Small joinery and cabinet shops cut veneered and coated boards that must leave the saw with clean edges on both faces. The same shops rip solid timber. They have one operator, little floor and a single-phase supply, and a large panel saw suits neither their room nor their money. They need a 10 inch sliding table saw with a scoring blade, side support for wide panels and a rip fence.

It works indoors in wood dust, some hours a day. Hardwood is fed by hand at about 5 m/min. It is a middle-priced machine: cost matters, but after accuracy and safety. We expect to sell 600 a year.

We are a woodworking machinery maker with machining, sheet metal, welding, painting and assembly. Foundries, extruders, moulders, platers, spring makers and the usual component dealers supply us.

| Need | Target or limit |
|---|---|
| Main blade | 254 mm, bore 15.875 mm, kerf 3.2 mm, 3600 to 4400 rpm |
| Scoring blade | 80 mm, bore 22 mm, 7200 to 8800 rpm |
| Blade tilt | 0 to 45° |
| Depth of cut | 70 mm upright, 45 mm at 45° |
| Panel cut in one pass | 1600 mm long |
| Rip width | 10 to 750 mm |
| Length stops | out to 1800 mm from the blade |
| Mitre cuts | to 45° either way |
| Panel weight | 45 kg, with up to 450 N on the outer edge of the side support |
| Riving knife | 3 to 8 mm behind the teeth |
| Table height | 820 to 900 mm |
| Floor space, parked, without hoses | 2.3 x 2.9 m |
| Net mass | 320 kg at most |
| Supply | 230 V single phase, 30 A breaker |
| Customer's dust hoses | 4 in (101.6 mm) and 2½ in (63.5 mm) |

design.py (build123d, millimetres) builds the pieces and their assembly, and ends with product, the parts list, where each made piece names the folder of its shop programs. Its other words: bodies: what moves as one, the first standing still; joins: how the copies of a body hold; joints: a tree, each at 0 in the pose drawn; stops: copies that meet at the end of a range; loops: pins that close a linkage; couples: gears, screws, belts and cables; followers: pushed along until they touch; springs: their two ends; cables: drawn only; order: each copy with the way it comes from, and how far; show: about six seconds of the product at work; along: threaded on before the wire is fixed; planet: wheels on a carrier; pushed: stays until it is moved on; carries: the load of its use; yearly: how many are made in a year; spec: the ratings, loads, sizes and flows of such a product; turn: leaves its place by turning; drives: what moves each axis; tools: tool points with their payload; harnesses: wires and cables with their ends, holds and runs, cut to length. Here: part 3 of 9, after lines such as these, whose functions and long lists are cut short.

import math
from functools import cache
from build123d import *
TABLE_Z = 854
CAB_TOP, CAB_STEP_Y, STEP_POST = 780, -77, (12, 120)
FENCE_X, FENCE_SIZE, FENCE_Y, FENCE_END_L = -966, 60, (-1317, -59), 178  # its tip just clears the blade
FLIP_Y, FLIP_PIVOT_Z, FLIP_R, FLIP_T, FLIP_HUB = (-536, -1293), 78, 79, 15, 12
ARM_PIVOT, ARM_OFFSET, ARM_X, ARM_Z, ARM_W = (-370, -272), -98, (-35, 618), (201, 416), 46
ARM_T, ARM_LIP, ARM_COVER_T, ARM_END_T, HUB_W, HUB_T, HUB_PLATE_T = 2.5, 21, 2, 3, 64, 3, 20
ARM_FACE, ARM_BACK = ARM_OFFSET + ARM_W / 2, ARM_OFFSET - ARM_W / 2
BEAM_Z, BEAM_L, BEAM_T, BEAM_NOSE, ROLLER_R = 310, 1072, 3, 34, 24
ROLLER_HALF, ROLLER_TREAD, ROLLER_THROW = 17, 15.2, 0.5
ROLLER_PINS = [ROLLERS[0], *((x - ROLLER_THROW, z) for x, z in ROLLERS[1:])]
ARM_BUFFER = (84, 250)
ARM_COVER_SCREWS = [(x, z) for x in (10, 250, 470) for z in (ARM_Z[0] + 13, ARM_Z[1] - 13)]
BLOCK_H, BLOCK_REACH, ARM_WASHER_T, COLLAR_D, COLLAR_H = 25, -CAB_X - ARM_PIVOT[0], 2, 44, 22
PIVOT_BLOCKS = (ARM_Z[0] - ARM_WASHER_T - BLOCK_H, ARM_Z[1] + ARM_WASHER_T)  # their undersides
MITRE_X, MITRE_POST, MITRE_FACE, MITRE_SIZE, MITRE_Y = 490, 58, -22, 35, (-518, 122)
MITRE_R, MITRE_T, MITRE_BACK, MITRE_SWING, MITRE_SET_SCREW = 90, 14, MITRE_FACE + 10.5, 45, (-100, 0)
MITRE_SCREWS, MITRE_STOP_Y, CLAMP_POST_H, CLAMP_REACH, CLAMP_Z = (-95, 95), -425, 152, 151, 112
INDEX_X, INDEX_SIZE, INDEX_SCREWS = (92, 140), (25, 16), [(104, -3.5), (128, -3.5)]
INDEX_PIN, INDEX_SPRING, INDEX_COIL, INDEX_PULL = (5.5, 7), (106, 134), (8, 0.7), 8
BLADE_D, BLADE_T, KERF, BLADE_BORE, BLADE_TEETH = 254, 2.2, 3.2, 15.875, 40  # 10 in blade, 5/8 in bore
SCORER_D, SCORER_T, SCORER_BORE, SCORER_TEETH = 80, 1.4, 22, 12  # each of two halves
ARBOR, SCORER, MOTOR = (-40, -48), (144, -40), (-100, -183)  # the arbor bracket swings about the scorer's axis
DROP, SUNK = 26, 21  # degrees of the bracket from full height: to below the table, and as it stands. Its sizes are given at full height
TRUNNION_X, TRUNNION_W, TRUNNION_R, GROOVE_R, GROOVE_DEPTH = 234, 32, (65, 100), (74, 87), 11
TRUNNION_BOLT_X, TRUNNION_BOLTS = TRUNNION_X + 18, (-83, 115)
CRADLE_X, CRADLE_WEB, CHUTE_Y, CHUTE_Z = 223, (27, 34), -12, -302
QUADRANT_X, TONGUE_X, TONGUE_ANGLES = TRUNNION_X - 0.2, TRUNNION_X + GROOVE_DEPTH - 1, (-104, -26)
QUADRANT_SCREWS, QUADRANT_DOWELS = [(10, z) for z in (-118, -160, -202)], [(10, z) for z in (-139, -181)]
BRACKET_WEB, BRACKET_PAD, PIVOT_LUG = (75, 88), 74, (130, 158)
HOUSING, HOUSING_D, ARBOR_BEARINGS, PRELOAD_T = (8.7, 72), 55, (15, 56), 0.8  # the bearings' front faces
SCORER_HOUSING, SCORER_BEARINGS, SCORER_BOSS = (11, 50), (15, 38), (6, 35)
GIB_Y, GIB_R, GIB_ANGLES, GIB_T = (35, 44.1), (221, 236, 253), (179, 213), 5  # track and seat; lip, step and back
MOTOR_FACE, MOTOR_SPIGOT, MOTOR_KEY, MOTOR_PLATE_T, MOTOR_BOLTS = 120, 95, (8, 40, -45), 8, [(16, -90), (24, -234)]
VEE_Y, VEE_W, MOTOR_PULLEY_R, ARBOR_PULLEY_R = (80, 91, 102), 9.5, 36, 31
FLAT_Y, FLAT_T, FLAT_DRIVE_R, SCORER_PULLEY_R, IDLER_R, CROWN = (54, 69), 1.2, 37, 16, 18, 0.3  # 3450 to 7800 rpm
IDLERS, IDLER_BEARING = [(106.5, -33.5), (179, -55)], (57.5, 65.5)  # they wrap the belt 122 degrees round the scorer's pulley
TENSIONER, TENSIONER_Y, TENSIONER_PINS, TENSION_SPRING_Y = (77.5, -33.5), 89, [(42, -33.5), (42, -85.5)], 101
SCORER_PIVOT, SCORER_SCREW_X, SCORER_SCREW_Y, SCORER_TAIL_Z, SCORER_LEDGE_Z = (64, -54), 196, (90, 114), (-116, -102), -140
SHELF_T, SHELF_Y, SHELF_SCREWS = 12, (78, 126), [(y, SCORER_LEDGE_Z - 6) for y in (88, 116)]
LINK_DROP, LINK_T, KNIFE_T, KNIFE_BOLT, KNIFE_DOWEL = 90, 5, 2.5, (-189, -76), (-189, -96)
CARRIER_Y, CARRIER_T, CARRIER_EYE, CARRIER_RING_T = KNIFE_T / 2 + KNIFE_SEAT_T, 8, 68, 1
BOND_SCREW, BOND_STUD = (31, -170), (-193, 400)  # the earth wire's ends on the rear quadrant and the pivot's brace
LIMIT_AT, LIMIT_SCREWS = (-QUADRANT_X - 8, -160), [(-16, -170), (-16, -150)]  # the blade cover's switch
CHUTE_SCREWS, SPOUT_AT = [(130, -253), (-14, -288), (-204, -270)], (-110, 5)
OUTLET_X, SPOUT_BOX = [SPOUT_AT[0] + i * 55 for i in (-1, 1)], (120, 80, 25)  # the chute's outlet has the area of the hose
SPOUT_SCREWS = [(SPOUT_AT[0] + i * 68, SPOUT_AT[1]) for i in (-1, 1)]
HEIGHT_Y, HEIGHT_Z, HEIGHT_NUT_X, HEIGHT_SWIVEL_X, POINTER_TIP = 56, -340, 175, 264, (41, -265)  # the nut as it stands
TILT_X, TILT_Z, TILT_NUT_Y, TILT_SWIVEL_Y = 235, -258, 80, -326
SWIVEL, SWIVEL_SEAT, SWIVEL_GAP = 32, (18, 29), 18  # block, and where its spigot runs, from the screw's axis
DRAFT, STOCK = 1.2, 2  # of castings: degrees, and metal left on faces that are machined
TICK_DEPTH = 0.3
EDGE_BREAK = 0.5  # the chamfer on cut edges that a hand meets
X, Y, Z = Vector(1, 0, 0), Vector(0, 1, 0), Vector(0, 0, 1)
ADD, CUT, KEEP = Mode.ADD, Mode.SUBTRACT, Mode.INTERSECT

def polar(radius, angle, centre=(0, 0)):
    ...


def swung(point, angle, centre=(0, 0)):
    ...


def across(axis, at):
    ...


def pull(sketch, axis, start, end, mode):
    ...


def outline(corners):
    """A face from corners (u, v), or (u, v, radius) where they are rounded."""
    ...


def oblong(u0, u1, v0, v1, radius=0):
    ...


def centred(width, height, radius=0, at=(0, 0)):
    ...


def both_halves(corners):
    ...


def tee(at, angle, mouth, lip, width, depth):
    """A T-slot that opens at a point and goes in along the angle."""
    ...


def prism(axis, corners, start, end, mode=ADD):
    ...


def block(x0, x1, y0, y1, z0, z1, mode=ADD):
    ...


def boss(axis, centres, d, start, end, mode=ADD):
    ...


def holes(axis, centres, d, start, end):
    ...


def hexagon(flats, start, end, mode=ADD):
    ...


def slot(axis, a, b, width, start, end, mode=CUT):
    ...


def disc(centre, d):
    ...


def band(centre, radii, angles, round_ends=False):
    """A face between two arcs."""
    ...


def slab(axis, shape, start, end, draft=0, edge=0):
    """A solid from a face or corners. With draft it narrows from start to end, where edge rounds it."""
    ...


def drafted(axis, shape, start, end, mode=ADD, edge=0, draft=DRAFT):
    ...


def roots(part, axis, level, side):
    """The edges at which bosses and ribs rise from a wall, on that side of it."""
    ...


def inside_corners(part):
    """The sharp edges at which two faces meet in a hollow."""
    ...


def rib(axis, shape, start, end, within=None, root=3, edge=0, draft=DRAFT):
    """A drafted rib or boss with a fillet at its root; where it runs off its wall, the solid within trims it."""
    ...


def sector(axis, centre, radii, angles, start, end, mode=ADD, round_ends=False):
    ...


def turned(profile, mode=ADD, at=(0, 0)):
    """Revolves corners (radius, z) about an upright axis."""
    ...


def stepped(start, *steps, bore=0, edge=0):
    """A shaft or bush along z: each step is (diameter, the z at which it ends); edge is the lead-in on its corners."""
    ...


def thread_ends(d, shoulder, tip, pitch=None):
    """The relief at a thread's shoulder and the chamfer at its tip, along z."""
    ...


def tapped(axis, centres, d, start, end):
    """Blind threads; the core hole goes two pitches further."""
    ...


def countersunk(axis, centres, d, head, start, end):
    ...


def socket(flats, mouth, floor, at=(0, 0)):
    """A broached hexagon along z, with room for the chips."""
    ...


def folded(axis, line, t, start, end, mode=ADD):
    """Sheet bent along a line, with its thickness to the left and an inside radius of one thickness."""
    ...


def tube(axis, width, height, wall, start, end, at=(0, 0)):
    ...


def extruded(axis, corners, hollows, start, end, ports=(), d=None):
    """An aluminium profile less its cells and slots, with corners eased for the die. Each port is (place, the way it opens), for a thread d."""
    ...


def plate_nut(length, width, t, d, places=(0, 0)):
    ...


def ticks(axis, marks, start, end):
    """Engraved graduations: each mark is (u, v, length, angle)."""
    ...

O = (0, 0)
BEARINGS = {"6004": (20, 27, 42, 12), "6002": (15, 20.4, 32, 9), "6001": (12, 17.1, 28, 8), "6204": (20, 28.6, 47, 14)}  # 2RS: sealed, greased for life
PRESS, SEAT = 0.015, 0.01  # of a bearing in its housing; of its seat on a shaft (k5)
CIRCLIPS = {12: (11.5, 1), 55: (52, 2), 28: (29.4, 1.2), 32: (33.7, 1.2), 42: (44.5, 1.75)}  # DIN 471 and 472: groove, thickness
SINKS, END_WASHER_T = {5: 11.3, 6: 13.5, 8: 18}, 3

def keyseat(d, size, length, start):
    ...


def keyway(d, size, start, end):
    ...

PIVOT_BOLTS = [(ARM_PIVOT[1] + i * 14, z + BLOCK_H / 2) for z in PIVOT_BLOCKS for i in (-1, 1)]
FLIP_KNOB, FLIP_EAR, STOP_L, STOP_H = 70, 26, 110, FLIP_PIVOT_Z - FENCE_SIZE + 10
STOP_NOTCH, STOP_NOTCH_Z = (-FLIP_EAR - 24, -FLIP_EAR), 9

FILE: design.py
@cache
def make_stop_block():
    """Slides on top of the fence; the flip stop lies against its face at y = 0."""
    with BuildPart() as p:
        extruded("y", both_halves([(4.3, -3), (4.3, 0), (27, 0), (27, 8, 2), (10, 8, 1), (10, STOP_H, 5)]), [disc((0, FLIP_PIVOT_Z - FENCE_SIZE), 8.2)], -STOP_L, 0)
        block(-11, 11, *STOP_NOTCH, STOP_NOTCH_Z, STOP_H, CUT)
        holes("z", (0, -FLIP_KNOB), 9, -3, STOP_H)
        block(-5, 5, -FLIP_KNOB - 6, -FLIP_KNOB + 6, -3, 0, CUT)
    return p.part


@cache
def make_flip_stop():
    """A half ring with a spoke, about its pivot; work pushed against the curve lifts it."""
    back, rim = FENCE_SIZE / 2, 11
    x, z = centre = (back + rim, FLIP_R - FLIP_PIVOT_Z + 0.5)
    with BuildPart() as p:
        with BuildSketch(across("y", -FLIP_T / 2)) as sketch:
            add(band(centre, (FLIP_R - rim, FLIP_R), (-90, 90)))
            add(outline([(back, z - FLIP_R, 2), (x, z - FLIP_R), (x, z + FLIP_R), (back, z + FLIP_R, 3)]))
            add(outline([(-FLIP_HUB, -FLIP_HUB, 6), (back, -FLIP_HUB), (x + FLIP_R - 6, -9), (x + FLIP_R - 6, 10), (back, FLIP_HUB), (-FLIP_HUB, FLIP_HUB, 6)]))
            fillet([corner for window in sketch.face().inner_wires() for corner in window.vertices()], 3)
        pull(sketch, "y", -FLIP_T / 2, FLIP_T / 2, ADD)
        holes("y", O, 8, -FLIP_T, FLIP_T)
        holes("z", O, 5, 0, FLIP_HUB)
    return p.part


# ---- Swing arm
WIPER_T, WIPER_SCREWS = 3, [(ARM_OFFSET + 13, BEAM_Z + i * 53) for i in (-1, 1)]
ARM_COVER = oblong(*ARM_X, *ARM_Z, 2)
ARM_END_SCREW = (WIPER_SCREWS[0][0], ARM_Z[0] + 13)
BEAM_STOP = (BEAM_NOSE - BEAM_L + 9, 0)  # a screw that meets the inner roller
BLOCK_THREADS = [(y - ARM_PIVOT[1], BLOCK_H / 2) for y, _ in PIVOT_BOLTS[:2]]


@cache
def make_arm_shell():
    (z0, z1), back = ARM_Z, ARM_BACK + ARM_COVER_T
    with BuildPart() as p:
        folded("x", [(back, z0 + ARM_LIP), (back, z0), (ARM_FACE, z0), (ARM_FACE, z1), (back, z1), (back, z1 - ARM_LIP)], ARM_T, *ARM_X)
        holes("y", ROLLER_PINS, 14, ARM_FACE - ARM_T, ARM_FACE)
        holes("y", [ARM_BUFFER, (585, BEAM_Z), (335, BEAM_Z)], 6, ARM_FACE - ARM_T, ARM_FACE)
        holes("y", ARM_COVER_SCREWS, 7, back, back + ARM_T)
        holes("y", ROLLER_PINS, 2 * ROLLER_R + 6, back, back + ARM_T)  # the rollers pass the lips here
    return p.part


@cache
def make_arm_cover():
    with BuildPart() as p:
        prism("y", ARM_COVER, ARM_BACK, ARM_BACK + ARM_COVER_T)
        chamfer(p.edges().group_by(Axis.Y)[0], EDGE_BREAK)
        holes("y", ROLLER_PINS, 10.3, ARM_BACK, ARM_FACE)
        holes("y", ARM_COVER_SCREWS, 5.5, ARM_BACK, ARM_FACE)
    return p.part


@cache
def make_arm_end():
    with BuildPart() as p:
        prism("x", oblong(ARM_BACK, ARM_FACE, *ARM_Z, 4), 0, ARM_END_T)
        prism("x", centred(35, 90, 2, (ARM_OFFSET, BEAM_Z)), 0, ARM_END_T, CUT)
        holes("x", [*WIPER_SCREWS, ARM_END_SCREW], 4, 0, ARM_END_T)
    return p.part


@cache
def make_arm_wiper():
    with BuildPart() as p:
        prism("x", centred(42, 118, 4, (ARM_OFFSET, BEAM_Z)), 0, WIPER_T)
        prism("x", centred(30.6, 80.6, 3, (ARM_OFFSET, BEAM_Z)), 0, WIPER_T, CUT)
        holes("x", WIPER_SCREWS, 4.5, 0, WIPER_T)
    return p.part


@cache
def make_arm_hub():
    with BuildPart() as p:
        folded("z", both_halves([(HUB_W / 2, ARM_FACE), (HUB_W / 2, HUB_W / 2)]), HUB_T, *ARM_Z)
    return p.part


@cache
def make_hub_plate():
    half = HUB_W / 2 - HUB_T
    with BuildPart() as p:
        prism("z", both_halves([(half, ARM_FACE), (half, half, HUB_T + 0.5)]), -HUB_PLATE_T, 0)
        holes("z", O, 47 - PRESS, -14, 0)
        holes("z", O, 41, -HUB_PLATE_T, 0)
    return p.part


def pivot_lug():
    prism("z", [(-26, -26, 24), (BLOCK_REACH, -26), (BLOCK_REACH, 26), (-26, 26, 24)], 0, BLOCK_H)
    holes("z", O, 20, 0, BLOCK_H)
    tapped("x", BLOCK_THREADS, 10, BLOCK_REACH, BLOCK_REACH - 25)


@cache
def make_pivot_block():
    with BuildPart() as p:
        pivot_lug()
        holes("y", (0, BLOCK_H / 2), 8, -26, 0)
    return p.part


@cache
def make_pivot_foot():
    with BuildPart() as p:
        pivot_lug()
    return p.part


@cache
def make_pivot_collar():
    """Its four screws hold the end of the arm's shaft; the bore of the foot above takes the side load."""
    with BuildPart() as p:
        stepped(-COLLAR_H / 2, (COLLAR_D, COLLAR_H / 2), bore=23, edge=0.5)
        for axis in "xy":
            holes(axis, O, 8, -COLLAR_D, COLLAR_D)
    return p.part


ARM_SHAFT_D, ARM_SHAFT_L = 19.99, PIVOT_BLOCKS[1] + BLOCK_H - PIVOT_BLOCKS[0] + COLLAR_H


@cache
def make_arm_shaft():
    with BuildPart() as p:
        stepped(-ARM_SHAFT_L, (ARM_SHAFT_D, 0), edge=1)
    return p.part


@cache
def make_arm_washer():
    with BuildPart() as p:
        stepped(0, (28, ARM_WASHER_T), bore=20.3)
    return p.part


@cache
def make_arm_beam():
    with BuildPart() as p:
        tube("x", 30, 80, BEAM_T, BEAM_NOSE - BEAM_L, BEAM_NOSE)
        holes("z", O, 20.5, -40, 40)
        holes("z", BEAM_STOP, 6.6, 0, 40)
    return p.part


@cache
def make_arm_roller():
    d, (*_, seat, width) = 2 * ROLLER_R - 0.04, BEARINGS["6001"]
    with BuildPart() as p:
        stepped(-ROLLER_HALF, (d + 4, -ROLLER_TREAD), (d, ROLLER_TREAD), (d + 4, ROLLER_HALF), bore=24)
        for side in (-1, 1):
            holes("z", O, seat - PRESS, side * ROLLER_HALF, side * (ROLLER_HALF - width))
    return p.part


def roller_axle(throw, head):
    """Thread, journal and a seat in the arm's wall under the head; the journal lies off centre by the throw."""
    stepped(ARM_W / 2, head, edge=0.5)
    boss("z", O, 13.9, ROLLER_HALF, ARM_W / 2)
    boss("z", (throw, 0), 11.99, -ROLLER_HALF, ROLLER_HALF)
    boss("z", O, 10, -2 * ROLLER_HALF, -ROLLER_HALF)
    thread_ends(10, -ROLLER_HALF, -2 * ROLLER_HALF)


@cache
def make_roller_pin():
    """Turned by its socket, it takes up the beam's play."""
    with BuildPart() as p:
        roller_axle(ROLLER_THROW, (24, ARM_W / 2 + 6))
        socket(6, ARM_W / 2 + 6, ARM_W / 2 + 2)
    return p.part


BUFFER_POST_L = ARM_W / 2 + 28


@cache
def make_buffer_post():
    """The first roller's pin stands out and carries a buffer."""
    with BuildPart() as p:
        roller_axle(0, (18, BUFFER_POST_L))
        tapped("z", O, 6, BUFFER_POST_L, BUFFER_POST_L - 10)
    return p.part


@cache
def make_roller_spacer():
    with BuildPart() as p:
        stepped(0, (14, 1), (22, ARM_W / 2 - ROLLER_HALF - ARM_COVER_T), bore=10.2)
    return p.part


# ---- Mitre gauge and hold-down
MITRE_MARKS = [(*polar(MITRE_R - 2, a), 6 if a % 15 else 12, a + 180) for a in range(-MITRE_SWING, MITRE_SWING + 1, 5)]
MITRE_ARC, MITRE_RING_R, MITRE_RING_A = (O, (MITRE_POST - 5.5, MITRE_POST + 5.5), (-MITRE_SWING + 0.4, MITRE_SWING - 0.4), True), 45, 54
INDEX_ANGLES, INDEX_FLOOR = (-45, -22.5, 0, 22.5, 45), MITRE_R - 7
MITRE_STOP_X, MITRE_STOP_H, MITRE_TONGUE, FLAG_Z = (-MITRE_SIZE / 2 - 0.5, 28), 28, 6.3, 16
MITRE_STOP_HALF, FLAG_DOWEL, FLAG_DOWEL_Z = 16, (4, 10), -10
FLAG_DOWEL_AT = (MITRE_STOP_HALF + FLAG_DOWEL[0] / 2, FLAG_DOWEL_Z)  # it bears on one side of the block with the flag down, on the other with it thrown back
FLAG_THROW = 180 - 2 * math.degrees(math.atan2(FLAG_DOWEL_Z, FLAG_DOWEL_AT[0]))


@cache
def make_mitre_bar():
    with BuildPart() as p:
        prism("x", both_halves([(7.85, 0), (7.85, -4.75), (15, -4.75, 0.5), (15, -12.4, 0.5)]), -120, INDEX_X[1])
        holes("z", [O, MITRE_SET_SCREW], 8, -13, 0)
        holes("z", (MITRE_POST, 0), 10, -13, 0)
        holes("z", INDEX_SCREWS, 5, -13, 0)
    return p.part


@cache
def mitre_casting():
    face, deck, lean = MITRE_FACE - STOCK - 1.2, MITRE_T - 1, 1.2
    with BuildPart() as p:
        prism("x", both_halves([(108.3, -STOCK), (100, 52, 5), (70, 52, 5), (58, 32, 8)]), face, MITRE_BACK + 1)
        prism("y", [(face, -STOCK), (MITRE_BACK + 0.4, -STOCK), (MITRE_BACK + 0.4 - lean, 53), (face, 53)], -110, 110, KEEP)
        drafted("z", disc(O, 2 * MITRE_R), -STOCK, deck)
        for side in (-1, 1):
            add(slab("z", centred(110, 7, 0, (0, side * 73)), 10, 50, DRAFT) & slab("y", [(MITRE_FACE, 10), (42, 10), (42, deck), (MITRE_BACK - 2, 45), (MITRE_FACE, 45)], -90, 90))
        prism("y", [(face, -STOCK), (face + lean, 53), (-100, 53), (-100, -STOCK)], -110, 110, CUT)
        fillet(inside_corners(p.part), 2)
        rib("z", band(O, (MITRE_RING_R, MITRE_R + 5), (-MITRE_RING_A, MITRE_RING_A)), deck, MITRE_T + STOCK, slab("z", disc(O, 2 * MITRE_R), -STOCK, 20, DRAFT), 2.5, draft=5)
        drafted("z", band(O, (20, 42), (-70, 70), True), deck, 7, CUT, 3, 3)
    return p.part

@cache
def make_mitre_head():
    with BuildPart() as p:
        add(mitre_casting())
        block(MITRE_FACE, 100, -110, 110, 0, 60, KEEP)
        sector("z", O, (MITRE_RING_R - 1, MITRE_R + 1), (-MITRE_RING_A - 1, MITRE_RING_A + 1), MITRE_T, MITRE_T + STOCK, CUT)
        add(slab("z", band(*MITRE_ARC), 0, MITRE_T), mode=CUT)
        holes("z", O, 10, 0, MITRE_T)
        holes("z", O, 15, LINK_T, MITRE_T)
        ticks("z", MITRE_MARKS, MITRE_T - TICK_DEPTH, MITRE_T)
        holes("x", [(y, MITRE_SIZE / 2) for y in MITRE_SCREWS], 6.6, MITRE_FACE, MITRE_BACK + 1)
        hole = Solid.revolve(Plane.XZ * outline([(0, INDEX_FLOOR - 1.53), (2.55, INDEX_FLOOR), (2.55, MITRE_R + 1), (0, MITRE_R + 1)]), 360, Axis.Z)
        add([Rot(0, 0, angle) * (Plane((0, *INDEX_PIN), z_dir=X) * hole) for angle in INDEX_ANGLES], mode=CUT)
    return p.part


@cache
def make_mitre_index():
    with BuildPart() as p:
        block(*INDEX_X, -INDEX_SIZE[0] / 2, INDEX_SIZE[0] / 2, 0, INDEX_SIZE[1])
        holes("x", INDEX_PIN, 8.5, INDEX_X[0], INDEX_SPRING[1])
        holes("x", INDEX_PIN, 5.1, *INDEX_X)
        holes("z", INDEX_SCREWS, 5.5, 0, INDEX_SIZE[1])
    return p.part


@cache
def make_index_pin():
    with BuildPart() as p:
        stepped(INDEX_FLOOR + 1, (5, INDEX_X[0]), (8.4, INDEX_SPRING[0]), (6.4, INDEX_SPRING[1] - INDEX_PULL), (5, INDEX_X[1] + 8))
        turned([(2, INDEX_FLOOR + 1), (2.5, INDEX_FLOOR + 1.5), (2.5, INDEX_FLOOR + 1)], CUT)
        thread_ends(5, INDEX_X[1] - 1, INDEX_X[1] + 8)
    return p.part


@cache
def make_index_spring():
    with BuildPart() as p:
        stepped(0, (INDEX_COIL[0], INDEX_SPRING[1] - INDEX_SPRING[0]), bore=INDEX_COIL[0] - 2 * INDEX_COIL[1])
    return p.part


@cache
def make_index_knob():
    with BuildPart() as p:
        stepped(0, (8, 10), (11, 16), edge=0.5)
        holes("z", O, 5, 0, 10)
    return p.part


@cache
def make_mitre_fence():
    mid = (0, MITRE_SIZE / 2)
    hollows = [centred(13, 13, 4, mid)]
    for angle in (0, 90, 180, 270):
        hollows += [tee(polar(MITRE_SIZE / 2, angle, mid), angle + 180, 6.6, 2.5, 12, 8.7), centred(7, 7, 1, polar(17, angle + 45, mid))]
    with BuildPart() as p:
        extruded("y", centred(MITRE_SIZE, MITRE_SIZE - 0.6, 2, mid), hollows, *MITRE_Y)
    return p.part


@cache
def make_mitre_nut():
    with BuildPart() as p:
        plate_nut(20, 11.2, LINK_T, 6)
    return p.part


@cache
def make_mitre_lever():
    with BuildPart() as p:
        stepped(-18, (6, 0), (10, 6), (13, 24), (7, 28))
        prism("y", [(4, 15), (26, 24, 20), (48, 28, 2), (48, 34, 2), (25, 31, 25), (4, 24)], -4, 4)
    return p.part


@cache
def make_mitre_stop_block():
    with BuildPart() as p:
        prism("x", oblong(-MITRE_STOP_HALF, MITRE_STOP_HALF, -2, MITRE_STOP_H, 7), *MITRE_STOP_X)
        for side in (-1, 1):
            block(side * MITRE_TONGUE / 2, side * 30, -MITRE_STOP_HALF, MITRE_STOP_HALF, -2, 0, CUT)
        holes("z", O, 6.6, -2, MITRE_STOP_H)
        tapped("x", (0, FLAG_Z), 8, MITRE_STOP_X[0], MITRE_STOP_X[0] + 11)
    return p.part


@cache
def make_mitre_flag():
    with BuildPart() as p:
        prism("x", [(-12, 12, 11), (12, 12, 11), (24, -8, 6), (30, -32, 4), (30, -49, 3), (-12, -49, 3)], -LINK_T, 0)
        holes("x", O, 10, -LINK_T, 0)
        holes("x", FLAG_DOWEL_AT, FLAG_DOWEL[0], -LINK_T, 0)
    return p.part


@cache
def make_clamp_post():
    """Screwed down, it locks the mitre head on the bar."""
    with BuildPart() as p:
        stepped(-25, (10, 0), (21.9, CLAMP_POST_H), edge=0.5)
        thread_ends(10, 0, -25)
        tapped("z", O, 10, CLAMP_POST_H, CLAMP_POST_H - 24)
    return p.part


@cache
def make_clamp_arm():
    with BuildPart() as p:
        turned([(0, -CLAMP_REACH - 14), (5, -CLAMP_REACH - 14), (9, -CLAMP_REACH - 10), (9, 14 - CLAMP_REACH), (17, -28), (17, 42), (15, 44), (0, 44)])
        holes("x", O, 22, -17, 17)
        holes("x", (0, -CLAMP_REACH), 10, -9, 9)
        holes("z", O, 8, 0, 44)
    return p.part


@cache
def make_clamp_pad():
    with BuildPart() as p:
        turned([(5, 0), (19, 0), (19, 3), (8, 5), (7.5, 11), (5, 11)])
    return p.part


# ---- Saw unit
FOOT_Z, FOOT_END = (CAB_TOP - TABLE_Z, CAB_TOP - TABLE_Z + 12), 130
FOOT_CUTS = [oblong(-120, -71, FOOT_Z[0] - 5, FOOT_Z[0]), oblong(90, 150, FOOT_Z[0] - 5, FOOT_Z[0]), oblong(-120, 0, FOOT_Z[1], -40), oblong(98, 150, FOOT_Z[1], -40)]


@cache
def trunnion_casting(side):
    under, top = FOOT_Z[0] - STOCK, FOOT_Z[1] + STOCK
    feet = outline([(-100, under, 3), (-75, under, 2), (-71, under + 5, 2), (94, under + 5, 3), (100, under, 3), (FOOT_END + STOCK, under), (FOOT_END + STOCK, top), (84, top, 8), (80, top + 14), (40, top), (-100, top, 3)])
    bow = band(O, TRUNNION_R, (-140, -16)) - outline(oblong(-110, 0, top, 0))
    with BuildPart() as p:
        drafted("x", bow + feet - disc(O, 2 * TRUNNION_R[0]), side * (TRUNNION_X - STOCK), side * (TRUNNION_X + TRUNNION_W))
    return p.part


def trunnion(side):
    face, back = side * TRUNNION_X, side * (TRUNNION_X + TRUNNION_W)
    add(trunnion_casting(side))
    block(face, back, -110, FOOT_END, -110, 0, KEEP)
    for cut in FOOT_CUTS:
        prism("x", cut, face, back, CUT)
    sector("x", O, GROOVE_R, (-170, -5), face, side * (TRUNNION_X + GROOVE_DEPTH), CUT)
    holes("z", [(side * TRUNNION_BOLT_X, y) for y in TRUNNION_BOLTS], 9, *FOOT_Z)


@cache
def make_front_trunnion():
    with BuildPart() as p:
        trunnion(1)
    return p.part


@cache
def make_rear_trunnion():
    with BuildPart() as p:
        trunnion(-1)
    return p.part


QUADRANT_PARTING, QUADRANT_TOP, LUG_FACED_X = CRADLE_X + 1.5, -17, SCORER[0] + 26
DOWEL_SLOT, DOWEL_SLOT_W = [polar(0.5, angle, QUADRANT_DOWELS[1]) for angle in (90, 270)], 6.04  # the upper dowel places a quadrant, the lower only keeps it from turning


def quadrant_outline(side):
    y, top = PIVOT_LUG[1] + 8, QUADRANT_TOP
    back = [(44, -220, 10), (134, -160, 10), (y, -84, 20), (y, top, 4)] if side > 0 else [(-8, -244, 5), (40, -244, 8), (98, -70, 20), (98, top, 5)]
    return outline([(-34, -68, 4), (-34, -198, 8), (-12, -220, 8), *back, (40, top), (0, -68)]) - disc(O, 2 * GROOVE_R[0] - 8)


def tongue(grown=0):
    return band(O, (GROOVE_R[0] + 0.05 - grown, GROOVE_R[1] - 0.05 + grown), TONGUE_ANGLES, True)


@cache
def quadrant_casting(side):
    """An end of the cradle; the front one has the lug on which the arbor bracket swings."""
    parting, (y0, y1) = side * QUADRANT_PARTING, PIVOT_LUG
    with BuildPart() as p:
        drafted("x", quadrant_outline(side), parting, side * (QUADRANT_X + STOCK))
        rib("x", tongue(STOCK), side * (QUADRANT_X + STOCK), side * (TONGUE_X + STOCK), slab("x", quadrant_outline(side), parting, side * (TONGUE_X + 2 * STOCK), DRAFT), 2)
        drafted("x", oblong(-10, 35, -215, -104, 5), parting, side * (CRADLE_X - STOCK))
        if side > 0:
            drafted("x", oblong(77, 127, SCORER_LEDGE_Z - SHELF_T - 2, SCORER_LEDGE_Z + 2, 3), parting, CRADLE_X - STOCK)
            lug = slab("y", [(SCORER[0] - 21, SCORER[1] - 21, 20), (parting, -85), (parting, -19), (SCORER[0] - 21, SCORER[1] + 18.5, 18)], y0 - 10, y1 + 10)
            add(lug & slab("x", oblong(y0 - 4, y1 + 4, -100, 0), parting, SCORER[0] - 30, DRAFT))
        fillet(roots(p.part, "x", parting, -side), 2)
    return p.part


def quadrant(side):
    face = side * QUADRANT_X
    add(quadrant_casting(side))
    add(slab("x", outline(oblong(-50, 180, -260, 0)) - tongue(), face, side * (TONGUE_X + STOCK)), mode=CUT)
    block(side * TONGUE_X, side * (TONGUE_X + STOCK), -50, 180, -260, 0, CUT)
    block(side * (CRADLE_X - STOCK), side * CRADLE_X, -50, 180, -260, -100, CUT)
    countersunk("x", QUADRANT_SCREWS, 9, SINKS[8], face, side * CRADLE_X)
    holes("x", QUADRANT_DOWELS[0], 6, face, side * CRADLE_X)
    slot("x", *DOWEL_SLOT, DOWEL_SLOT_W, face, side * CRADLE_X)


@cache
def make_front_quadrant():
    with BuildPart() as p:
        quadrant(1)
        for y, side in zip(PIVOT_LUG, (-1, 1)):
            block(100, LUG_FACED_X, y, y + side * 10, -100, 0, CUT)
        holes("y", SCORER, 20, *PIVOT_LUG)
        countersunk("x", SHELF_SCREWS, 6.6, SINKS[6], QUADRANT_X, CRADLE_X)
    return p.part


@cache
def make_rear_quadrant():
    with BuildPart() as p:
        quadrant(-1)
        holes("x", LIMIT_SCREWS, 4, -QUADRANT_X, -CRADLE_X)
        holes("x", BOND_SCREW, 5, -QUADRANT_X, -CRADLE_X)
    return p.part


ARBOR_SWING = math.dist(ARBOR, SCORER)
LINK_PINS = [(x, z - LINK_DROP) for x, z in (ARBOR, SCORER)]
GIB_SCREWS = [polar((GIB_R[1] + GIB_R[2]) / 2, angle, SCORER) for angle in (183, 196, 209)]
CRADLE_STOCK, POINTER_X, POINTER_SCREWS = 3, 288, [(32, HEIGHT_Z - 25), (32, HEIGHT_Z - 38)]
TILT_LUG, HEIGHT_LUG = [TILT_X - x for x in SWIVEL_SEAT[::-1]], [HEIGHT_Y - y for y in SWIVEL_SEAT[::-1]]
TILT_RELIEF = [(TILT_LUG[1] + 10, TILT_Z + z) for z in (-48, 18)]  # room for the tilt screw's nuts
CRADLE_RIB, CRADLE_RIB_Y, CRADLE_RIB_Z, CRADLE_RIBS_X, CRADLE_ARM_Y = 7, 47, -200, (-160, 30), 20
HEIGHT_LUG_SEAT = oblong(HEIGHT_SWIVEL_X - 20, POINTER_X + 20, HEIGHT_Z - 19, HEIGHT_Z + 40, 9)


def gib_band(inner, outer, beyond=0):
    face = band(SCORER, (inner, outer), (GIB_ANGLES[0] - beyond, GIB_ANGLES[1] + beyond))
    return face.fillet_2d(3, face.vertices())


@cache
def cradle_casting():
    (y0, y1), end, low, tip = CRADLE_WEB, CRADLE_X + CRADLE_STOCK, CHUTE_Z - CRADLE_STOCK, POINTER_X + STOCK
    rear = [(-end, -250, 15), (-190, low, 4)]
    front = [(-30, low, 4), (-26, -298, 4)]
    arm = [(tip, -388, 6), (tip, -321, 6), (248, -321, 12), (248, -356, 8), (216, -356, 8)]  # reaches round the tilt screw
    web = outline([(-end, -30, 4), *rear, *front, (60, -283, 40), (170, -388, 20), *arm, (216, -306, 10), (TILT_LUG[1] + 3, -298, 10), (TILT_LUG[1] + 3, -227, 4), (end, -222), (end, -30, 4)])
    web -= band(SCORER, (ARBOR_SWING - 34, ARBOR_SWING + 34), (170, 183 + DROP), True)
    web -= outline(oblong(SCORER[0] - 26, SCORER[0] + 26, SCORER[1] - 26, 20, 25))
    web -= outline(centred(SWIVEL + 6, SWIVEL + 6, 6, (HEIGHT_NUT_X - 1, HEIGHT_Z)))  # the height nut is fitted and changed through it
    chute_side, back_side = slab("y", web, y1, CHUTE_Y - 2 * STOCK, DRAFT), slab("y", web, y1, 2 * CRADLE_RIB_Y, DRAFT)
    (a, b), z, half, track = CRADLE_RIBS_X, CRADLE_RIB_Z, CRADLE_RIB / 2, GIB_Y[0] + STOCK + 0.2
    spine = [(-212, z - half, 3), (a - half, z - half, 6), (a - half, -292, 3), (a + half, -292, 3), (a + half, z - half, 6), (b - half, z - half, 6), (b - half, -276, 3), (b + half, -276, 3), (b + half, z - half, 6),
             (212, z - half, 3), (212, z + half, 3), (a + half, z + half, 6), (a + half, -40, 3), (a - half, -40, 3), (a - half, z + half, 6), (-212, z + half, 3)]
    with BuildPart() as p:
        drafted("y", web, y1, y0)
        drafted("y", centred(38, 40, 3, SCORER_PIVOT), y0, SCORER_BOSS[0] - STOCK)
        drafted("y", disc(LINK_PINS[1], 24), y0, CARRIER_Y - STOCK)
        fillet(roots(p.part, "y", y0, -1), 3)
        rib("y", [(-end - 10, -104, 3), (-end - 10, low - 10, 3), (OUTLET_X[0], low - 10, 3), (OUTLET_X[0], -286, 5), (-190, -282, 10), (-208, -248, 20), (-208, -104, 6)], y0, CHUTE_Y - STOCK, chute_side)
        rib("y", [(OUTLET_X[1], low - 10, 3), (-20, low - 10, 3), (20, -302, 6), (60, -283, 60), (end + 10, -224, 3), (end + 10, -104, 3), (208, -104, 6), (208, -220, 12), (58, -272, 50), (OUTLET_X[1], -285, 5)],
            y0, CHUTE_Y - STOCK, chute_side)
        rib("y", [(184, -400, 3), (tip + 10, -400, 3), (tip + 10, -310, 3), (230, -223, 3), (200, -231, 3)], y0, CRADLE_ARM_Y, chute_side, 2.5)
        fillet(roots(p.part, "y", CRADLE_ARM_Y, -1), 2.4)
        rib("y", oblong(249, tip, -386, -323, 12), y1, HEIGHT_LUG[1] + STOCK, back_side, 2.5)
        rib("y", spine, y1, CRADLE_RIB_Y, edge=2)
        rib("y", gib_band(GIB_R[0] - 1, GIB_R[2] + 3, 1), y1, track, back_side, 2)
        rib("y", gib_band(GIB_R[1] - STOCK, GIB_R[2]), track, GIB_Y[1] + STOCK, back_side, 2.5)
        lug = slab("x", [(y1, TILT_Z - 34), (TILT_NUT_Y + 20, TILT_Z - 20, 16), (TILT_NUT_Y + 20, TILT_Z + 20, 16), (y1, TILT_Z + 22)], TILT_LUG[0] - 10, TILT_LUG[1] + 10)
        add(lug & slab("y", oblong(TILT_LUG[0] - 3, TILT_LUG[1] + 3, TILT_Z - 50, TILT_Z + 50), y1, TILT_NUT_Y + 30, DRAFT))
        fillet([edge for edge in roots(p.part, "y", y1, 1) if TILT_LUG[0] - 4 < edge.center().X < TILT_LUG[1]], 2)
    return p.part


@cache
def make_cradle():  # joins the two quadrants and forms the dust chute
    y1 = CRADLE_WEB[1]
    with BuildPart() as p:
        add(cradle_casting())
        block(-CRADLE_X, POINTER_X, CHUTE_Y, 120, -400, 0, KEEP)
        block(CRADLE_X, POINTER_X, CHUTE_Y, y1, -240, 0, CUT)
        block(-CRADLE_X, -20, CHUTE_Y, y1, CHUTE_Z - 10, CHUTE_Z, CUT)
        holes("y", SCORER_PIVOT, 70, 0, SCORER_BOSS[0])
        holes("y", LINK_PINS[1], 40, 0, CARRIER_Y)
        prism("y", HEIGHT_LUG_SEAT, 0, HEIGHT_LUG[0], CUT)
        block(240, POINTER_X, HEIGHT_LUG[1], 50, -400, -300, CUT)
        for y, r in zip(GIB_Y, (GIB_R[1], GIB_R[2] + 5)):
            sector("y", SCORER, (GIB_R[0] - 5, r), (170, 215), y, 50, CUT)
        block(TILT_LUG[1], TILT_X, y1, 120, TILT_Z - 40, TILT_Z + 30, CUT)
        slot("y", *TILT_RELIEF, 20, CHUTE_Y, y1)
        block(TILT_LUG[0] - 10, TILT_LUG[0], TILT_NUT_Y - 20, 120, TILT_Z - 40, TILT_Z + 30, CUT)
        holes("y", [SCORER_PIVOT, (HEIGHT_SWIVEL_X, HEIGHT_Z)], 20, 0, 50)
        holes("x", (TILT_NUT_Y, TILT_Z), 20, *TILT_LUG)
        holes("y", LINK_PINS[1], 8, 0, y1)
        holes("y", GIB_SCREWS, 6, 0, 50)
        tapped("y", CHUTE_SCREWS, 5, CHUTE_Y, CHUTE_Y + 11)
        tapped("z", SPOUT_SCREWS, 5, CHUTE_Z, CHUTE_Z + 10)
        tapped("x", POINTER_SCREWS, 4, POINTER_X, POINTER_X - 9)
        for side in (-1, 1):
            holes("x", QUADRANT_SCREWS, 8, side * 200, side * CRADLE_X)
            holes("x", QUADRANT_DOWELS, 6, side * 200, side * CRADLE_X)
    return p.part


@cache
def make_gib_plate():  # keeps the arbor bracket's shoe on the cradle's track
    with BuildPart() as p:
        sector("y", SCORER, (GIB_R[0], GIB_R[2]), GIB_ANGLES, 0, GIB_T)
        countersunk("y", GIB_SCREWS, 6.6, SINKS[6], GIB_T, 0)
    return p.part


HEIGHT_NUT = swung((HEIGHT_NUT_X, HEIGHT_Z), -SUNK, SCORER)
CARRIER_CLIP = CARRIER_Y - 2 * CARRIER_RING_T
CARRIER_GROOVE = (CARRIER_CLIP - CIRCLIPS[HOUSING_D][1] - 0.05, CARRIER_CLIP + 0.05)
LOCATING_CLIP = ARBOR_BEARINGS[0] + BEARINGS["6004"][3]  # the front bearing stands between two circlips, and the rear one floats
LOCATING_GROOVE = (LOCATING_CLIP - 0.1, LOCATING_CLIP + CIRCLIPS[42][1])
SHOE_X, PULLEY_ROOM_X = (-89, -74, -72), -5  # the shoe's tip and its two steps; the edge of the room for the arbor's pulley


@cache
def bracket_casting():
    (y0, y1), (x, z) = BRACKET_WEB, HEIGHT_NUT
    web = outline([(-3, -18, 6), (158, -16, 20), (199, -53, 10), (188, -74, 10), (146, -70, 14), (112, -154, 80), (80, -254, 80), (x + 19, z - 19, 17), (x - 12, z - 19, 17), (4, -246, 30), (-3, -100, 30)])
    with BuildPart() as p:
        drafted("y", web, y0, y1)
        drafted("y", [(56, -74, 10), (116, -74, 10), (88, -148, 60), (60, -226, 6), (36, -200, 8), (30, -120, 10), (56, -112, 8)], y1, y0 + 6, CUT, 3, 3)
        for at, d, top in (*((at, 26, MOTOR_FACE - MOTOR_PLATE_T + STOCK) for at in MOTOR_BOLTS), (SCORER, 38, PIVOT_LUG[0] + STOCK)):
            drafted("y", disc(at, d), y1, top)
        fillet(roots(p.part, "y", y1, 1), 3)
        rib("y", disc(TENSIONER, 24), y1, TENSIONER_Y + STOCK, root=2)
        rib("y", disc(TENSIONER_PINS[1], 15), y1, TENSIONER_Y + LINK_T + STOCK, root=2)
        drafted("y", disc(ARBOR, 62), y0, HOUSING[0] - STOCK)
        drafted("y", [(ARBOR[0], -20), (30, -20, 6), (30, -48, 6), (ARBOR[0], -76)], y0, 38)
        drafted("y", [(SHOE_X[0], -62, 4), (-68, -62, 6), (-58, -72), (-62, -27.5), (-70, -38, 6), (SHOE_X[0], -38, 4)], y0, GIB_Y[0] - STOCK)
        drafted("y", disc(IDLERS[1], 20), y0, BRACKET_PAD - STOCK)
        drafted("y", disc(HEIGHT_NUT, 33), y0, BRACKET_PAD - STOCK)
        fillet(roots(p.part, "y", y0, -1), 2)
        fillet(inside_corners(p.part), 2)
    return p.part


def bearing_bore(at, code, mouth, first, floor):
    """A seat along y for two bearings, between a circlip and a shoulder."""
    d = BEARINGS[code][2]
    groove, t = CIRCLIPS[d]
    holes("y", at, d, mouth, floor)
    holes("y", at, d - 5, floor, floor + 10)
    holes("y", at, groove, first - t - 0.1, first)


@cache
def make_arbor_bracket():  # carries arbor, motor and idlers, so that both belts keep their length
    y0, y1 = BRACKET_WEB
    with BuildPart() as p:
        add(bracket_casting())
        holes("y", ARBOR, 80, 0, HOUSING[0])
        add(slab("y", disc(ARBOR, 80) - disc(ARBOR, HOUSING_D - 0.06), 0, CARRIER_Y + CARRIER_T), mode=CUT)
        block(-100, PULLEY_ROOM_X, HOUSING[1], y0, -100, 0, CUT)
        block(-100, SHOE_X[1], GIB_Y[1] - 0.05, y0, -100, 0, CUT)
        block(-100, SHOE_X[2], 0, GIB_Y[0] + 0.05, -100, 0, CUT)
        holes("y", [IDLERS[1], HEIGHT_NUT], 40, 60, BRACKET_PAD)
        for at, top in (*((at, MOTOR_FACE - MOTOR_PLATE_T) for at in MOTOR_BOLTS), (SCORER, PIVOT_LUG[0] - 0.1), (TENSIONER, TENSIONER_Y)):
            holes("y", at, 40, top, 140)
        holes("y", TENSIONER_PINS[1], 18, TENSIONER_Y + LINK_T, 140)
        holes("y", HEIGHT_NUT, 50, HEIGHT_Y + SWIVEL_SEAT[1], y1)
        add(slab("y", disc(ARBOR, 80) - disc(ARBOR, CIRCLIPS[HOUSING_D][0]), *CARRIER_GROOVE), mode=CUT)
        bearing_bore(ARBOR, "6004", HOUSING[0], ARBOR_BEARINGS[0], ARBOR_BEARINGS[1] + 12 + PRELOAD_T)
        holes("y", ARBOR, CIRCLIPS[42][0], *LOCATING_GROOVE)
        for at, d in ((HEIGHT_NUT, 20), (IDLERS[0], 25), (IDLERS[1], 8), (TENSIONER, 8), (TENSIONER_PINS[1], 6)):
            holes("y", at, d, BRACKET_PAD, 140)
        tapped("y", SCORER, 16, PIVOT_LUG[0] - 0.1, PIVOT_LUG[0] - 34)
        tapped("y", MOTOR_BOLTS, 10, MOTOR_FACE - MOTOR_PLATE_T, y1)
    return p.part


BRACKET_PIVOT_L = PIVOT_LUG[1] - PIVOT_LUG[0] + 0.2


@cache
def make_bracket_pivot():
    with BuildPart() as p:
        stepped(-30, (16, 0), (19.96, BRACKET_PIVOT_L), (30, BRACKET_PIVOT_L + 8), edge=0.5)
        thread_ends(16, 0, -30)
        socket(10, BRACKET_PIVOT_L + 8, BRACKET_PIVOT_L)
    return p.part


ARBOR_ENDS, ARBOR_PITCH, ARBOR_KEY, ARBOR_SOCKET, FLANGE_D = (-30, 107.5), 25.4 / 12, (6, 25, 79), 8, 64
ARBOR_SEAT, ARBOR_TAP = (ARBOR_BEARINGS[0], ARBOR_BEARINGS[1] + BEARINGS["6004"][3]), 18


@cache
def make_arbor():  # for one blade, with no room for a dado stack
    with BuildPart() as p:
        stepped(ARBOR_ENDS[0], (BLADE_BORE, BLADE_T / 2), (FLANGE_D, 8), (25, ARBOR_BEARINGS[0]), (20 - SEAT, ARBOR_ENDS[1]), edge=0.5)
        boss("z", O, 20 + SEAT, *ARBOR_SEAT)
        thread_ends(BLADE_BORE, -3, ARBOR_ENDS[0], ARBOR_PITCH)  # 5/8-12 left-hand
        keyseat(20, *ARBOR_KEY)
        tapped("z", O, 8, ARBOR_ENDS[1], ARBOR_ENDS[1] - ARBOR_TAP)
        socket(ARBOR_SOCKET, ARBOR_ENDS[0], ARBOR_ENDS[0] + ARBOR_SOCKET)  # a hex key holds the arbor while its nut is turned
    return p.part


@cache
def make_arbor_sleeve():
    with BuildPart() as p:
        stepped(0, (25, ARBOR_BEARINGS[1] - ARBOR_BEARINGS[0] - 12), bore=20.2, edge=0.3)
    return p.part


@cache
def make_preload_washer():  # waved, drawn as it sits
    with BuildPart() as p:
        stepped(0, (41, PRELOAD_T), bore=34)
    return p.part


@cache
def make_arbor_flange():
    with BuildPart() as p:
        turned([(8, 1), (23, 1), (24, 0), (FLANGE_D / 2, 0), (FLANGE_D / 2, 3.5), (16, 7), (8, 7)])
    return p.part


@cache
def make_arbor_nut():
    with BuildPart() as p:
        hexagon(24, 0, 12)
        turned([(BLADE_BORE / 2, 0), (11.5, 0), (14.5, 1.7), (14.5, 10.3), (11.5, 12), (BLADE_BORE / 2, 12)], KEEP)
    return p.part


HOOK, CLEARANCE, TOP_BEVEL, TIP_SIZE = 12, 15, 10, (6, 2.2)  # of the carbide tips: degrees; length and thickness


def saw_plate(d, teeth, depth, hand, start, end, land=0.42):
    """The steel body, with a seat and a gullet for each tip; the teeth's backs lie towards the hand."""
    step, r = hand * 360 / teeth, d / 2
    tooth = ((0.05, 1, 0), (land, 1 + 6 * land, 3), (1.75 * land, depth, 2), (1.1, depth, 1.5))
    prism("z", [(*polar(r - down, (k + along) * step), radius) for k in range(teeth) for along, down, radius in tooth], start, end)


def carbide_tip(d, hand, middle, width, side):
    """At the rim on the x axis; its top is bevelled so that the corner on this side leads."""
    (length, t), edge = TIP_SIZE, (d / 2, 0)
    root, heel = polar(length, 180 - hand * HOOK, edge), polar(t, hand * (90 + CLEARANCE), edge)
    tip = slab("z", [edge, heel, polar(t, hand * 90, root), root], middle - width / 2, middle + width / 2)
    top = Vector(*polar(1, hand * CLEARANCE), -side * math.tan(math.radians(TOP_BEVEL)))
    return tip.split(Plane((d / 2 + 0.02, 0, middle + side * width / 2), z_dir=top), Keep.BOTTOM)


@cache
def make_main_blade():
    """Its top runs towards the operator, against the feed."""
    with BuildPart() as p:
        step, r = 360 / BLADE_TEETH, BLADE_D / 2
        saw_plate(BLADE_D, BLADE_TEETH, 11, 1, -BLADE_T / 2, BLADE_T / 2)
        add([Rot(0, 0, k * step) * carbide_tip(BLADE_D, 1, 0, KERF, (-1) ** k) for k in range(BLADE_TEETH)])
        for angle in range(0, 360, 90):  # expansion slots
            slot("z", polar(r - 10, angle - 0.1 * step), polar(r - 30, angle), 1.5, -KERF, KERF)
            holes("z", polar(r - 30, angle), 5, -KERF, KERF)
        holes("z", O, BLADE_BORE + 0.03, -BLADE_T, BLADE_T)
    return p.part


@cache
def make_scoring_blade():
    with BuildPart() as p:
        saw_plate(SCORER_D, SCORER_TEETH, 8, -1, 0, SCORER_T, 0.2)
        add([Rot(0, 0, k * 360 / SCORER_TEETH) * carbide_tip(SCORER_D, -1, SCORER_T / 2, KERF - SCORER_T, (-1) ** k) for k in range(SCORER_TEETH)])
        holes("z", O, SCORER_BORE, 0, SCORER_T)
    return p.part


def vee_grooves(r):
    """For M (3L) belts: 9.5 wide, 40 degrees."""
    for y in VEE_Y:
        turned([(r, y - VEE_W / 2), (r, y + VEE_W / 2), (r - 8.25, y + 1.75), (r - 8.25, y - 1.75)], CUT)


MOTOR_DRUM, SCORER_DRUM = (FLAT_DRIVE_R, FLAT_Y[0] - 2, FLAT_Y[1] + 2), (SCORER_PULLEY_R, FLAT_Y[0] - 2, FLAT_Y[1] + 0.5)
PULLEY_END, MOTOR_HUB_Y = ARBOR_ENDS[1] + 1, MOTOR_FACE - 51  # each hub stands 1 past its shaft, so that the end washer clamps it
CROWN_LAND = (sum(FLAT_Y) / 2 - 3, sum(FLAT_Y) / 2 + 3)


def crown(r, *ends):
    """Keeps the flat belt on the middle of its pulley."""
    for land, end in zip(CROWN_LAND, ends):
        turned([(r, land), (r + 1, land), (r + 1, end), (r - CROWN, end)], CUT)


@cache
def make_arbor_pulley():
    with BuildPart() as p:
        stepped(ARBOR_SEAT[1], (25, ARBOR_SEAT[1] + 1.5), (34, 73.5), (2 * ARBOR_PULLEY_R, PULLEY_END), bore=20, edge=0.5)
        vee_grooves(ARBOR_PULLEY_R)
        keyway(20, ARBOR_KEY[0], ARBOR_SEAT[1], PULLEY_END)
    return p.part


@cache
def make_motor_pulley():
    with BuildPart() as p:
        stepped(MOTOR_DRUM[1], (2 * FLAT_DRIVE_R, MOTOR_DRUM[2]), (2 * MOTOR_PULLEY_R, PULLEY_END), (40, MOTOR_FACE), bore=24, edge=0.5)
        crown(*MOTOR_DRUM)
        holes("z", O, 50, MOTOR_DRUM[1], MOTOR_HUB_Y)
        vee_grooves(MOTOR_PULLEY_R)
        keyway(24, MOTOR_KEY[0], MOTOR_HUB_Y, MOTOR_FACE)
    return p.part


@cache
def make_end_washer():
    with BuildPart() as p:
        stepped(0, (32, END_WASHER_T), bore=8.4)
    return p.part


def belt_line(wheels):
    """The closed line round wheels (centre, radius), anticlockwise; a negative radius is a wheel on the belt's back."""
    spans = []
    for (a, ra), (b, rb) in zip(wheels, [*wheels[1:], wheels[0]]):
        spans.append(math.degrees(math.atan2(b[1] - a[1], b[0] - a[0]) - math.acos((ra - rb) / math.dist(a, b))))
    edges = []
    for k, (centre, r) in enumerate(wheels):
        on, off, (following, r_next) = spans[k - 1], spans[k], wheels[(k + 1) % len(wheels)]
        wrap = (off - on) % 360 if r > 0 else -((on - off) % 360)
        edges.append(Edge.make_three_point_arc(*(polar(r, on + wrap * f, centre) for f in (0, 0.5, 1))))
        edges.append(Edge.make_line(polar(r, off, centre), polar(r_next, off, following)))
    return Wire(edges)


@cache
def make_vee_belt():
    def loop(inset, y):
        return Face(across("y", y) * belt_line([(ARBOR, ARBOR_PULLEY_R - inset), (MOTOR, MOTOR_PULLEY_R - inset)]))
    with BuildPart() as p:
        extrude(loop(-0.3, -4.73), amount=9.46, dir=Y)
        extrude(loop(5.5, -5), amount=10, dir=Y, mode=CUT)
        for side in (-1, 1):
            loft([loop(5.5, side * 2.73), loop(0, side * 4.73)], ruled=True, mode=CUT)
    return p.part


@cache
def make_flat_belt():  # its back drives the scorer, against the main blade
    wheels = [(MOTOR, FLAT_DRIVE_R), (IDLERS[1], IDLER_R), (SCORER, -SCORER_PULLEY_R - FLAT_T), (IDLERS[0], IDLER_R)]
    with BuildPart() as p:
        for grown, mode in ((FLAT_T, ADD), (0, CUT)):
            extrude(Face(across("y", FLAT_Y[0]) * belt_line([(c, r + grown) for c, r in wheels])), amount=FLAT_Y[1] - FLAT_Y[0], dir=Y, mode=mode)
    return p.part


MOTOR_HOLES = [polar(57.5, 45 + 90 * k) for k in range(4)]  # IEC 90 B14
MOTOR_TAKE_UP, MOTOR_SLACK = 5, 14  # degrees of the motor plate: 6 mm to tension the belts, 17 mm to fit them
MOTOR_R, COWL_R, COWL_Z, MOTOR_LEAD = 78, 88, (225, 300), (20, 132, 90)


@cache
def make_motor_case():
    (z0, z1), (x, y, z) = COWL_Z, MOTOR_LEAD
    with BuildPart() as p:
        turned([(0, -3), (MOTOR_SPIGOT / 2, -3), (MOTOR_SPIGOT / 2, 0), (70, 0), (70, 12), (MOTOR_R, 22), (MOTOR_R, z0 + 25, 12), (30, z0 + 32), (30, z0 + 40), (0, z0 + 40)])
        with BuildSketch(Plane.XY.offset(30)):
            with PolarLocations(MOTOR_R + 4, 24):
                Rectangle(11, 3)
        extrude(amount=z0 - 20)
        turned([(COWL_R, z0), (COWL_R, z1, 18), (0, z1), (0, z1 - 1.5), (COWL_R - 1.5, z1 - 1.5, 16.5), (COWL_R - 1.5, z0)])
        with BuildSketch(Plane.XY.offset(z1)) as grille:  # the fan draws its air through it, and blows it along the fins
            add([band(O, (r, r + 6), (angle + 8, angle + 82)) for r in range(22, 64, 10) for angle in range(0, 360, 90)])
        pull(grille, "z", z1, z1 - 1.5, CUT)
        prism("y", centred(84, 76, 6, (0, z)), 60, y - 22)  # terminal box, lid and gland
        prism("y", centred(88, 80, 8, (0, z)), y - 22, y - 17)
        boss("y", [(i * 35, z + k * 31) for i in (-1, 1) for k in (-1, 1)], 7, y - 17, y - 15)
        prism("y", [polar(14, 60 * k, (x, z)) for k in range(6)], y - 17, y - 12)
        boss("y", (x, z), 22, y - 12, y)
        for at, d in (((-25, 107), 45), ((25, 105), 40)):  # start and run capacitors
            boss("z", at, d, z + 44, z0 - 4)
        block(-30, 30, 70, 100, z + 72, z + 102)
        prism("x", [(-70, 100), (-108, 118, 10), (-108, 142, 10), (-70, 160)], -5, 5)  # lifting lug
        holes("x", (-95, 130), 13, -5, 5)
        holes("z", O, 70, -3, 2)
        holes("z", O, 30.2, 2, 30)
        holes("z", MOTOR_HOLES, 8, 0, 16)
    return p.part


@cache
def make_motor_shaft():
    with BuildPart() as p:
        stepped(-50, (24, 0), (30, 30))
        keyseat(24, *MOTOR_KEY)
        holes("z", O, 8, -50, -32)
    return p.part


@cache
def make_motor_plate():  # swings on its upper bolt to tension the belts
    (x, z), (upper, lower), y = MOTOR, MOTOR_BOLTS, (-MOTOR_PLATE_T, 0)
    swing, angle = math.dist(upper, lower), math.degrees(math.atan2(lower[1] - upper[1], lower[0] - upper[0]))
    with BuildPart() as p:
        prism("y", [(x - 74, z - 74, 50), (lower[0] + 56, z - 74, 14), (upper[0] + 18, upper[1] + 20, 14), (x - 74, z + 70, 50)], *y)
        holes("y", MOTOR, MOTOR_SPIGOT + 0.1, *y)
        holes("y", [(x + u, z + v) for u, v in MOTOR_HOLES], 9, *y)
        holes("y", upper, 10.2, *y)
        sector("y", upper, (swing - 5.5, swing + 5.5), (angle - MOTOR_TAKE_UP, angle + MOTOR_SLACK), *y, CUT, True)
    return p.part


@cache
def make_idler():
    with BuildPart() as p:
        groove, t = CIRCLIPS[28]
        stepped(FLAT_Y[0] - 1, (2 * IDLER_R, FLAT_Y[1] + 1), bore=24, edge=0.5)
        turned([(0, FLAT_Y[0] - 1), (14.5, FLAT_Y[0] - 1), (14 - PRESS / 2, FLAT_Y[0]), (14 - PRESS / 2, IDLER_BEARING[1]), (0, IDLER_BEARING[1])], CUT)
        holes("z", O, groove, IDLER_BEARING[0] - t - 0.1, IDLER_BEARING[0])
    return p.part


@cache
def make_idler_bush():
    with BuildPart() as p:
        stepped(IDLER_BEARING[0] + 0.1, (12, IDLER_BEARING[1]), (16, BRACKET_PAD), bore=8.4, edge=0.3)
    return p.part

@cache
def make_tensioner_plate():  # swings the first idler into the flat belt's slack side
    with BuildPart() as p:
        (x0, z), x1 = TENSIONER_PINS[0], IDLERS[0][0]
        prism("y", [(x0 - 9, z - 8, 7), (TENSIONER[0], z - 13, 20), (x1 + 11, z - 11, 10), (x1 + 11, z + 11, 10), (TENSIONER[0], z + 13, 20), (x0 - 9, z + 8, 7)], 0, LINK_T)
        for at, d in ((TENSIONER_PINS[0], 6), (TENSIONER, 10), (IDLERS[0], 10)):
            holes("y", at, d, 0, LINK_T)
    return p.part


@cache
def make_tensioner_stud():
    with BuildPart() as p:
        groove, t = CIRCLIPS[12]
        stepped(IDLER_BEARING[0] - 3, (12, IDLER_BEARING[1]), (15, TENSIONER_Y + 0.1), (9.95, TENSIONER_Y + LINK_T), edge=0.3)
        turned(oblong(groove / 2, 7, IDLER_BEARING[0] - t - 0.1, IDLER_BEARING[0]), CUT)
    return p.part


SPRING_PIN_NECK = 4


@cache
def make_spring_pin():
    with BuildPart() as p:
        stepped(0, (6, 11), (SPRING_PIN_NECK, 13), (6, 16))
    return p.part


TENSION_SPRING, SCORER_SPRING = (10, 1.4), (18, 2)  # outside and wire


@cache
def make_tension_spring():  # as long as it is inside its hooks, which lie round the necks of two pins
    with BuildPart() as p:
        outside, wire = TENSION_SPRING
        stepped(0, (outside, math.dist(*TENSIONER_PINS) + SPRING_PIN_NECK), bore=outside - 2 * wire)
    return p.part


TAIL_Y = (72, 124)  # the machined length of the scorer arm's tail
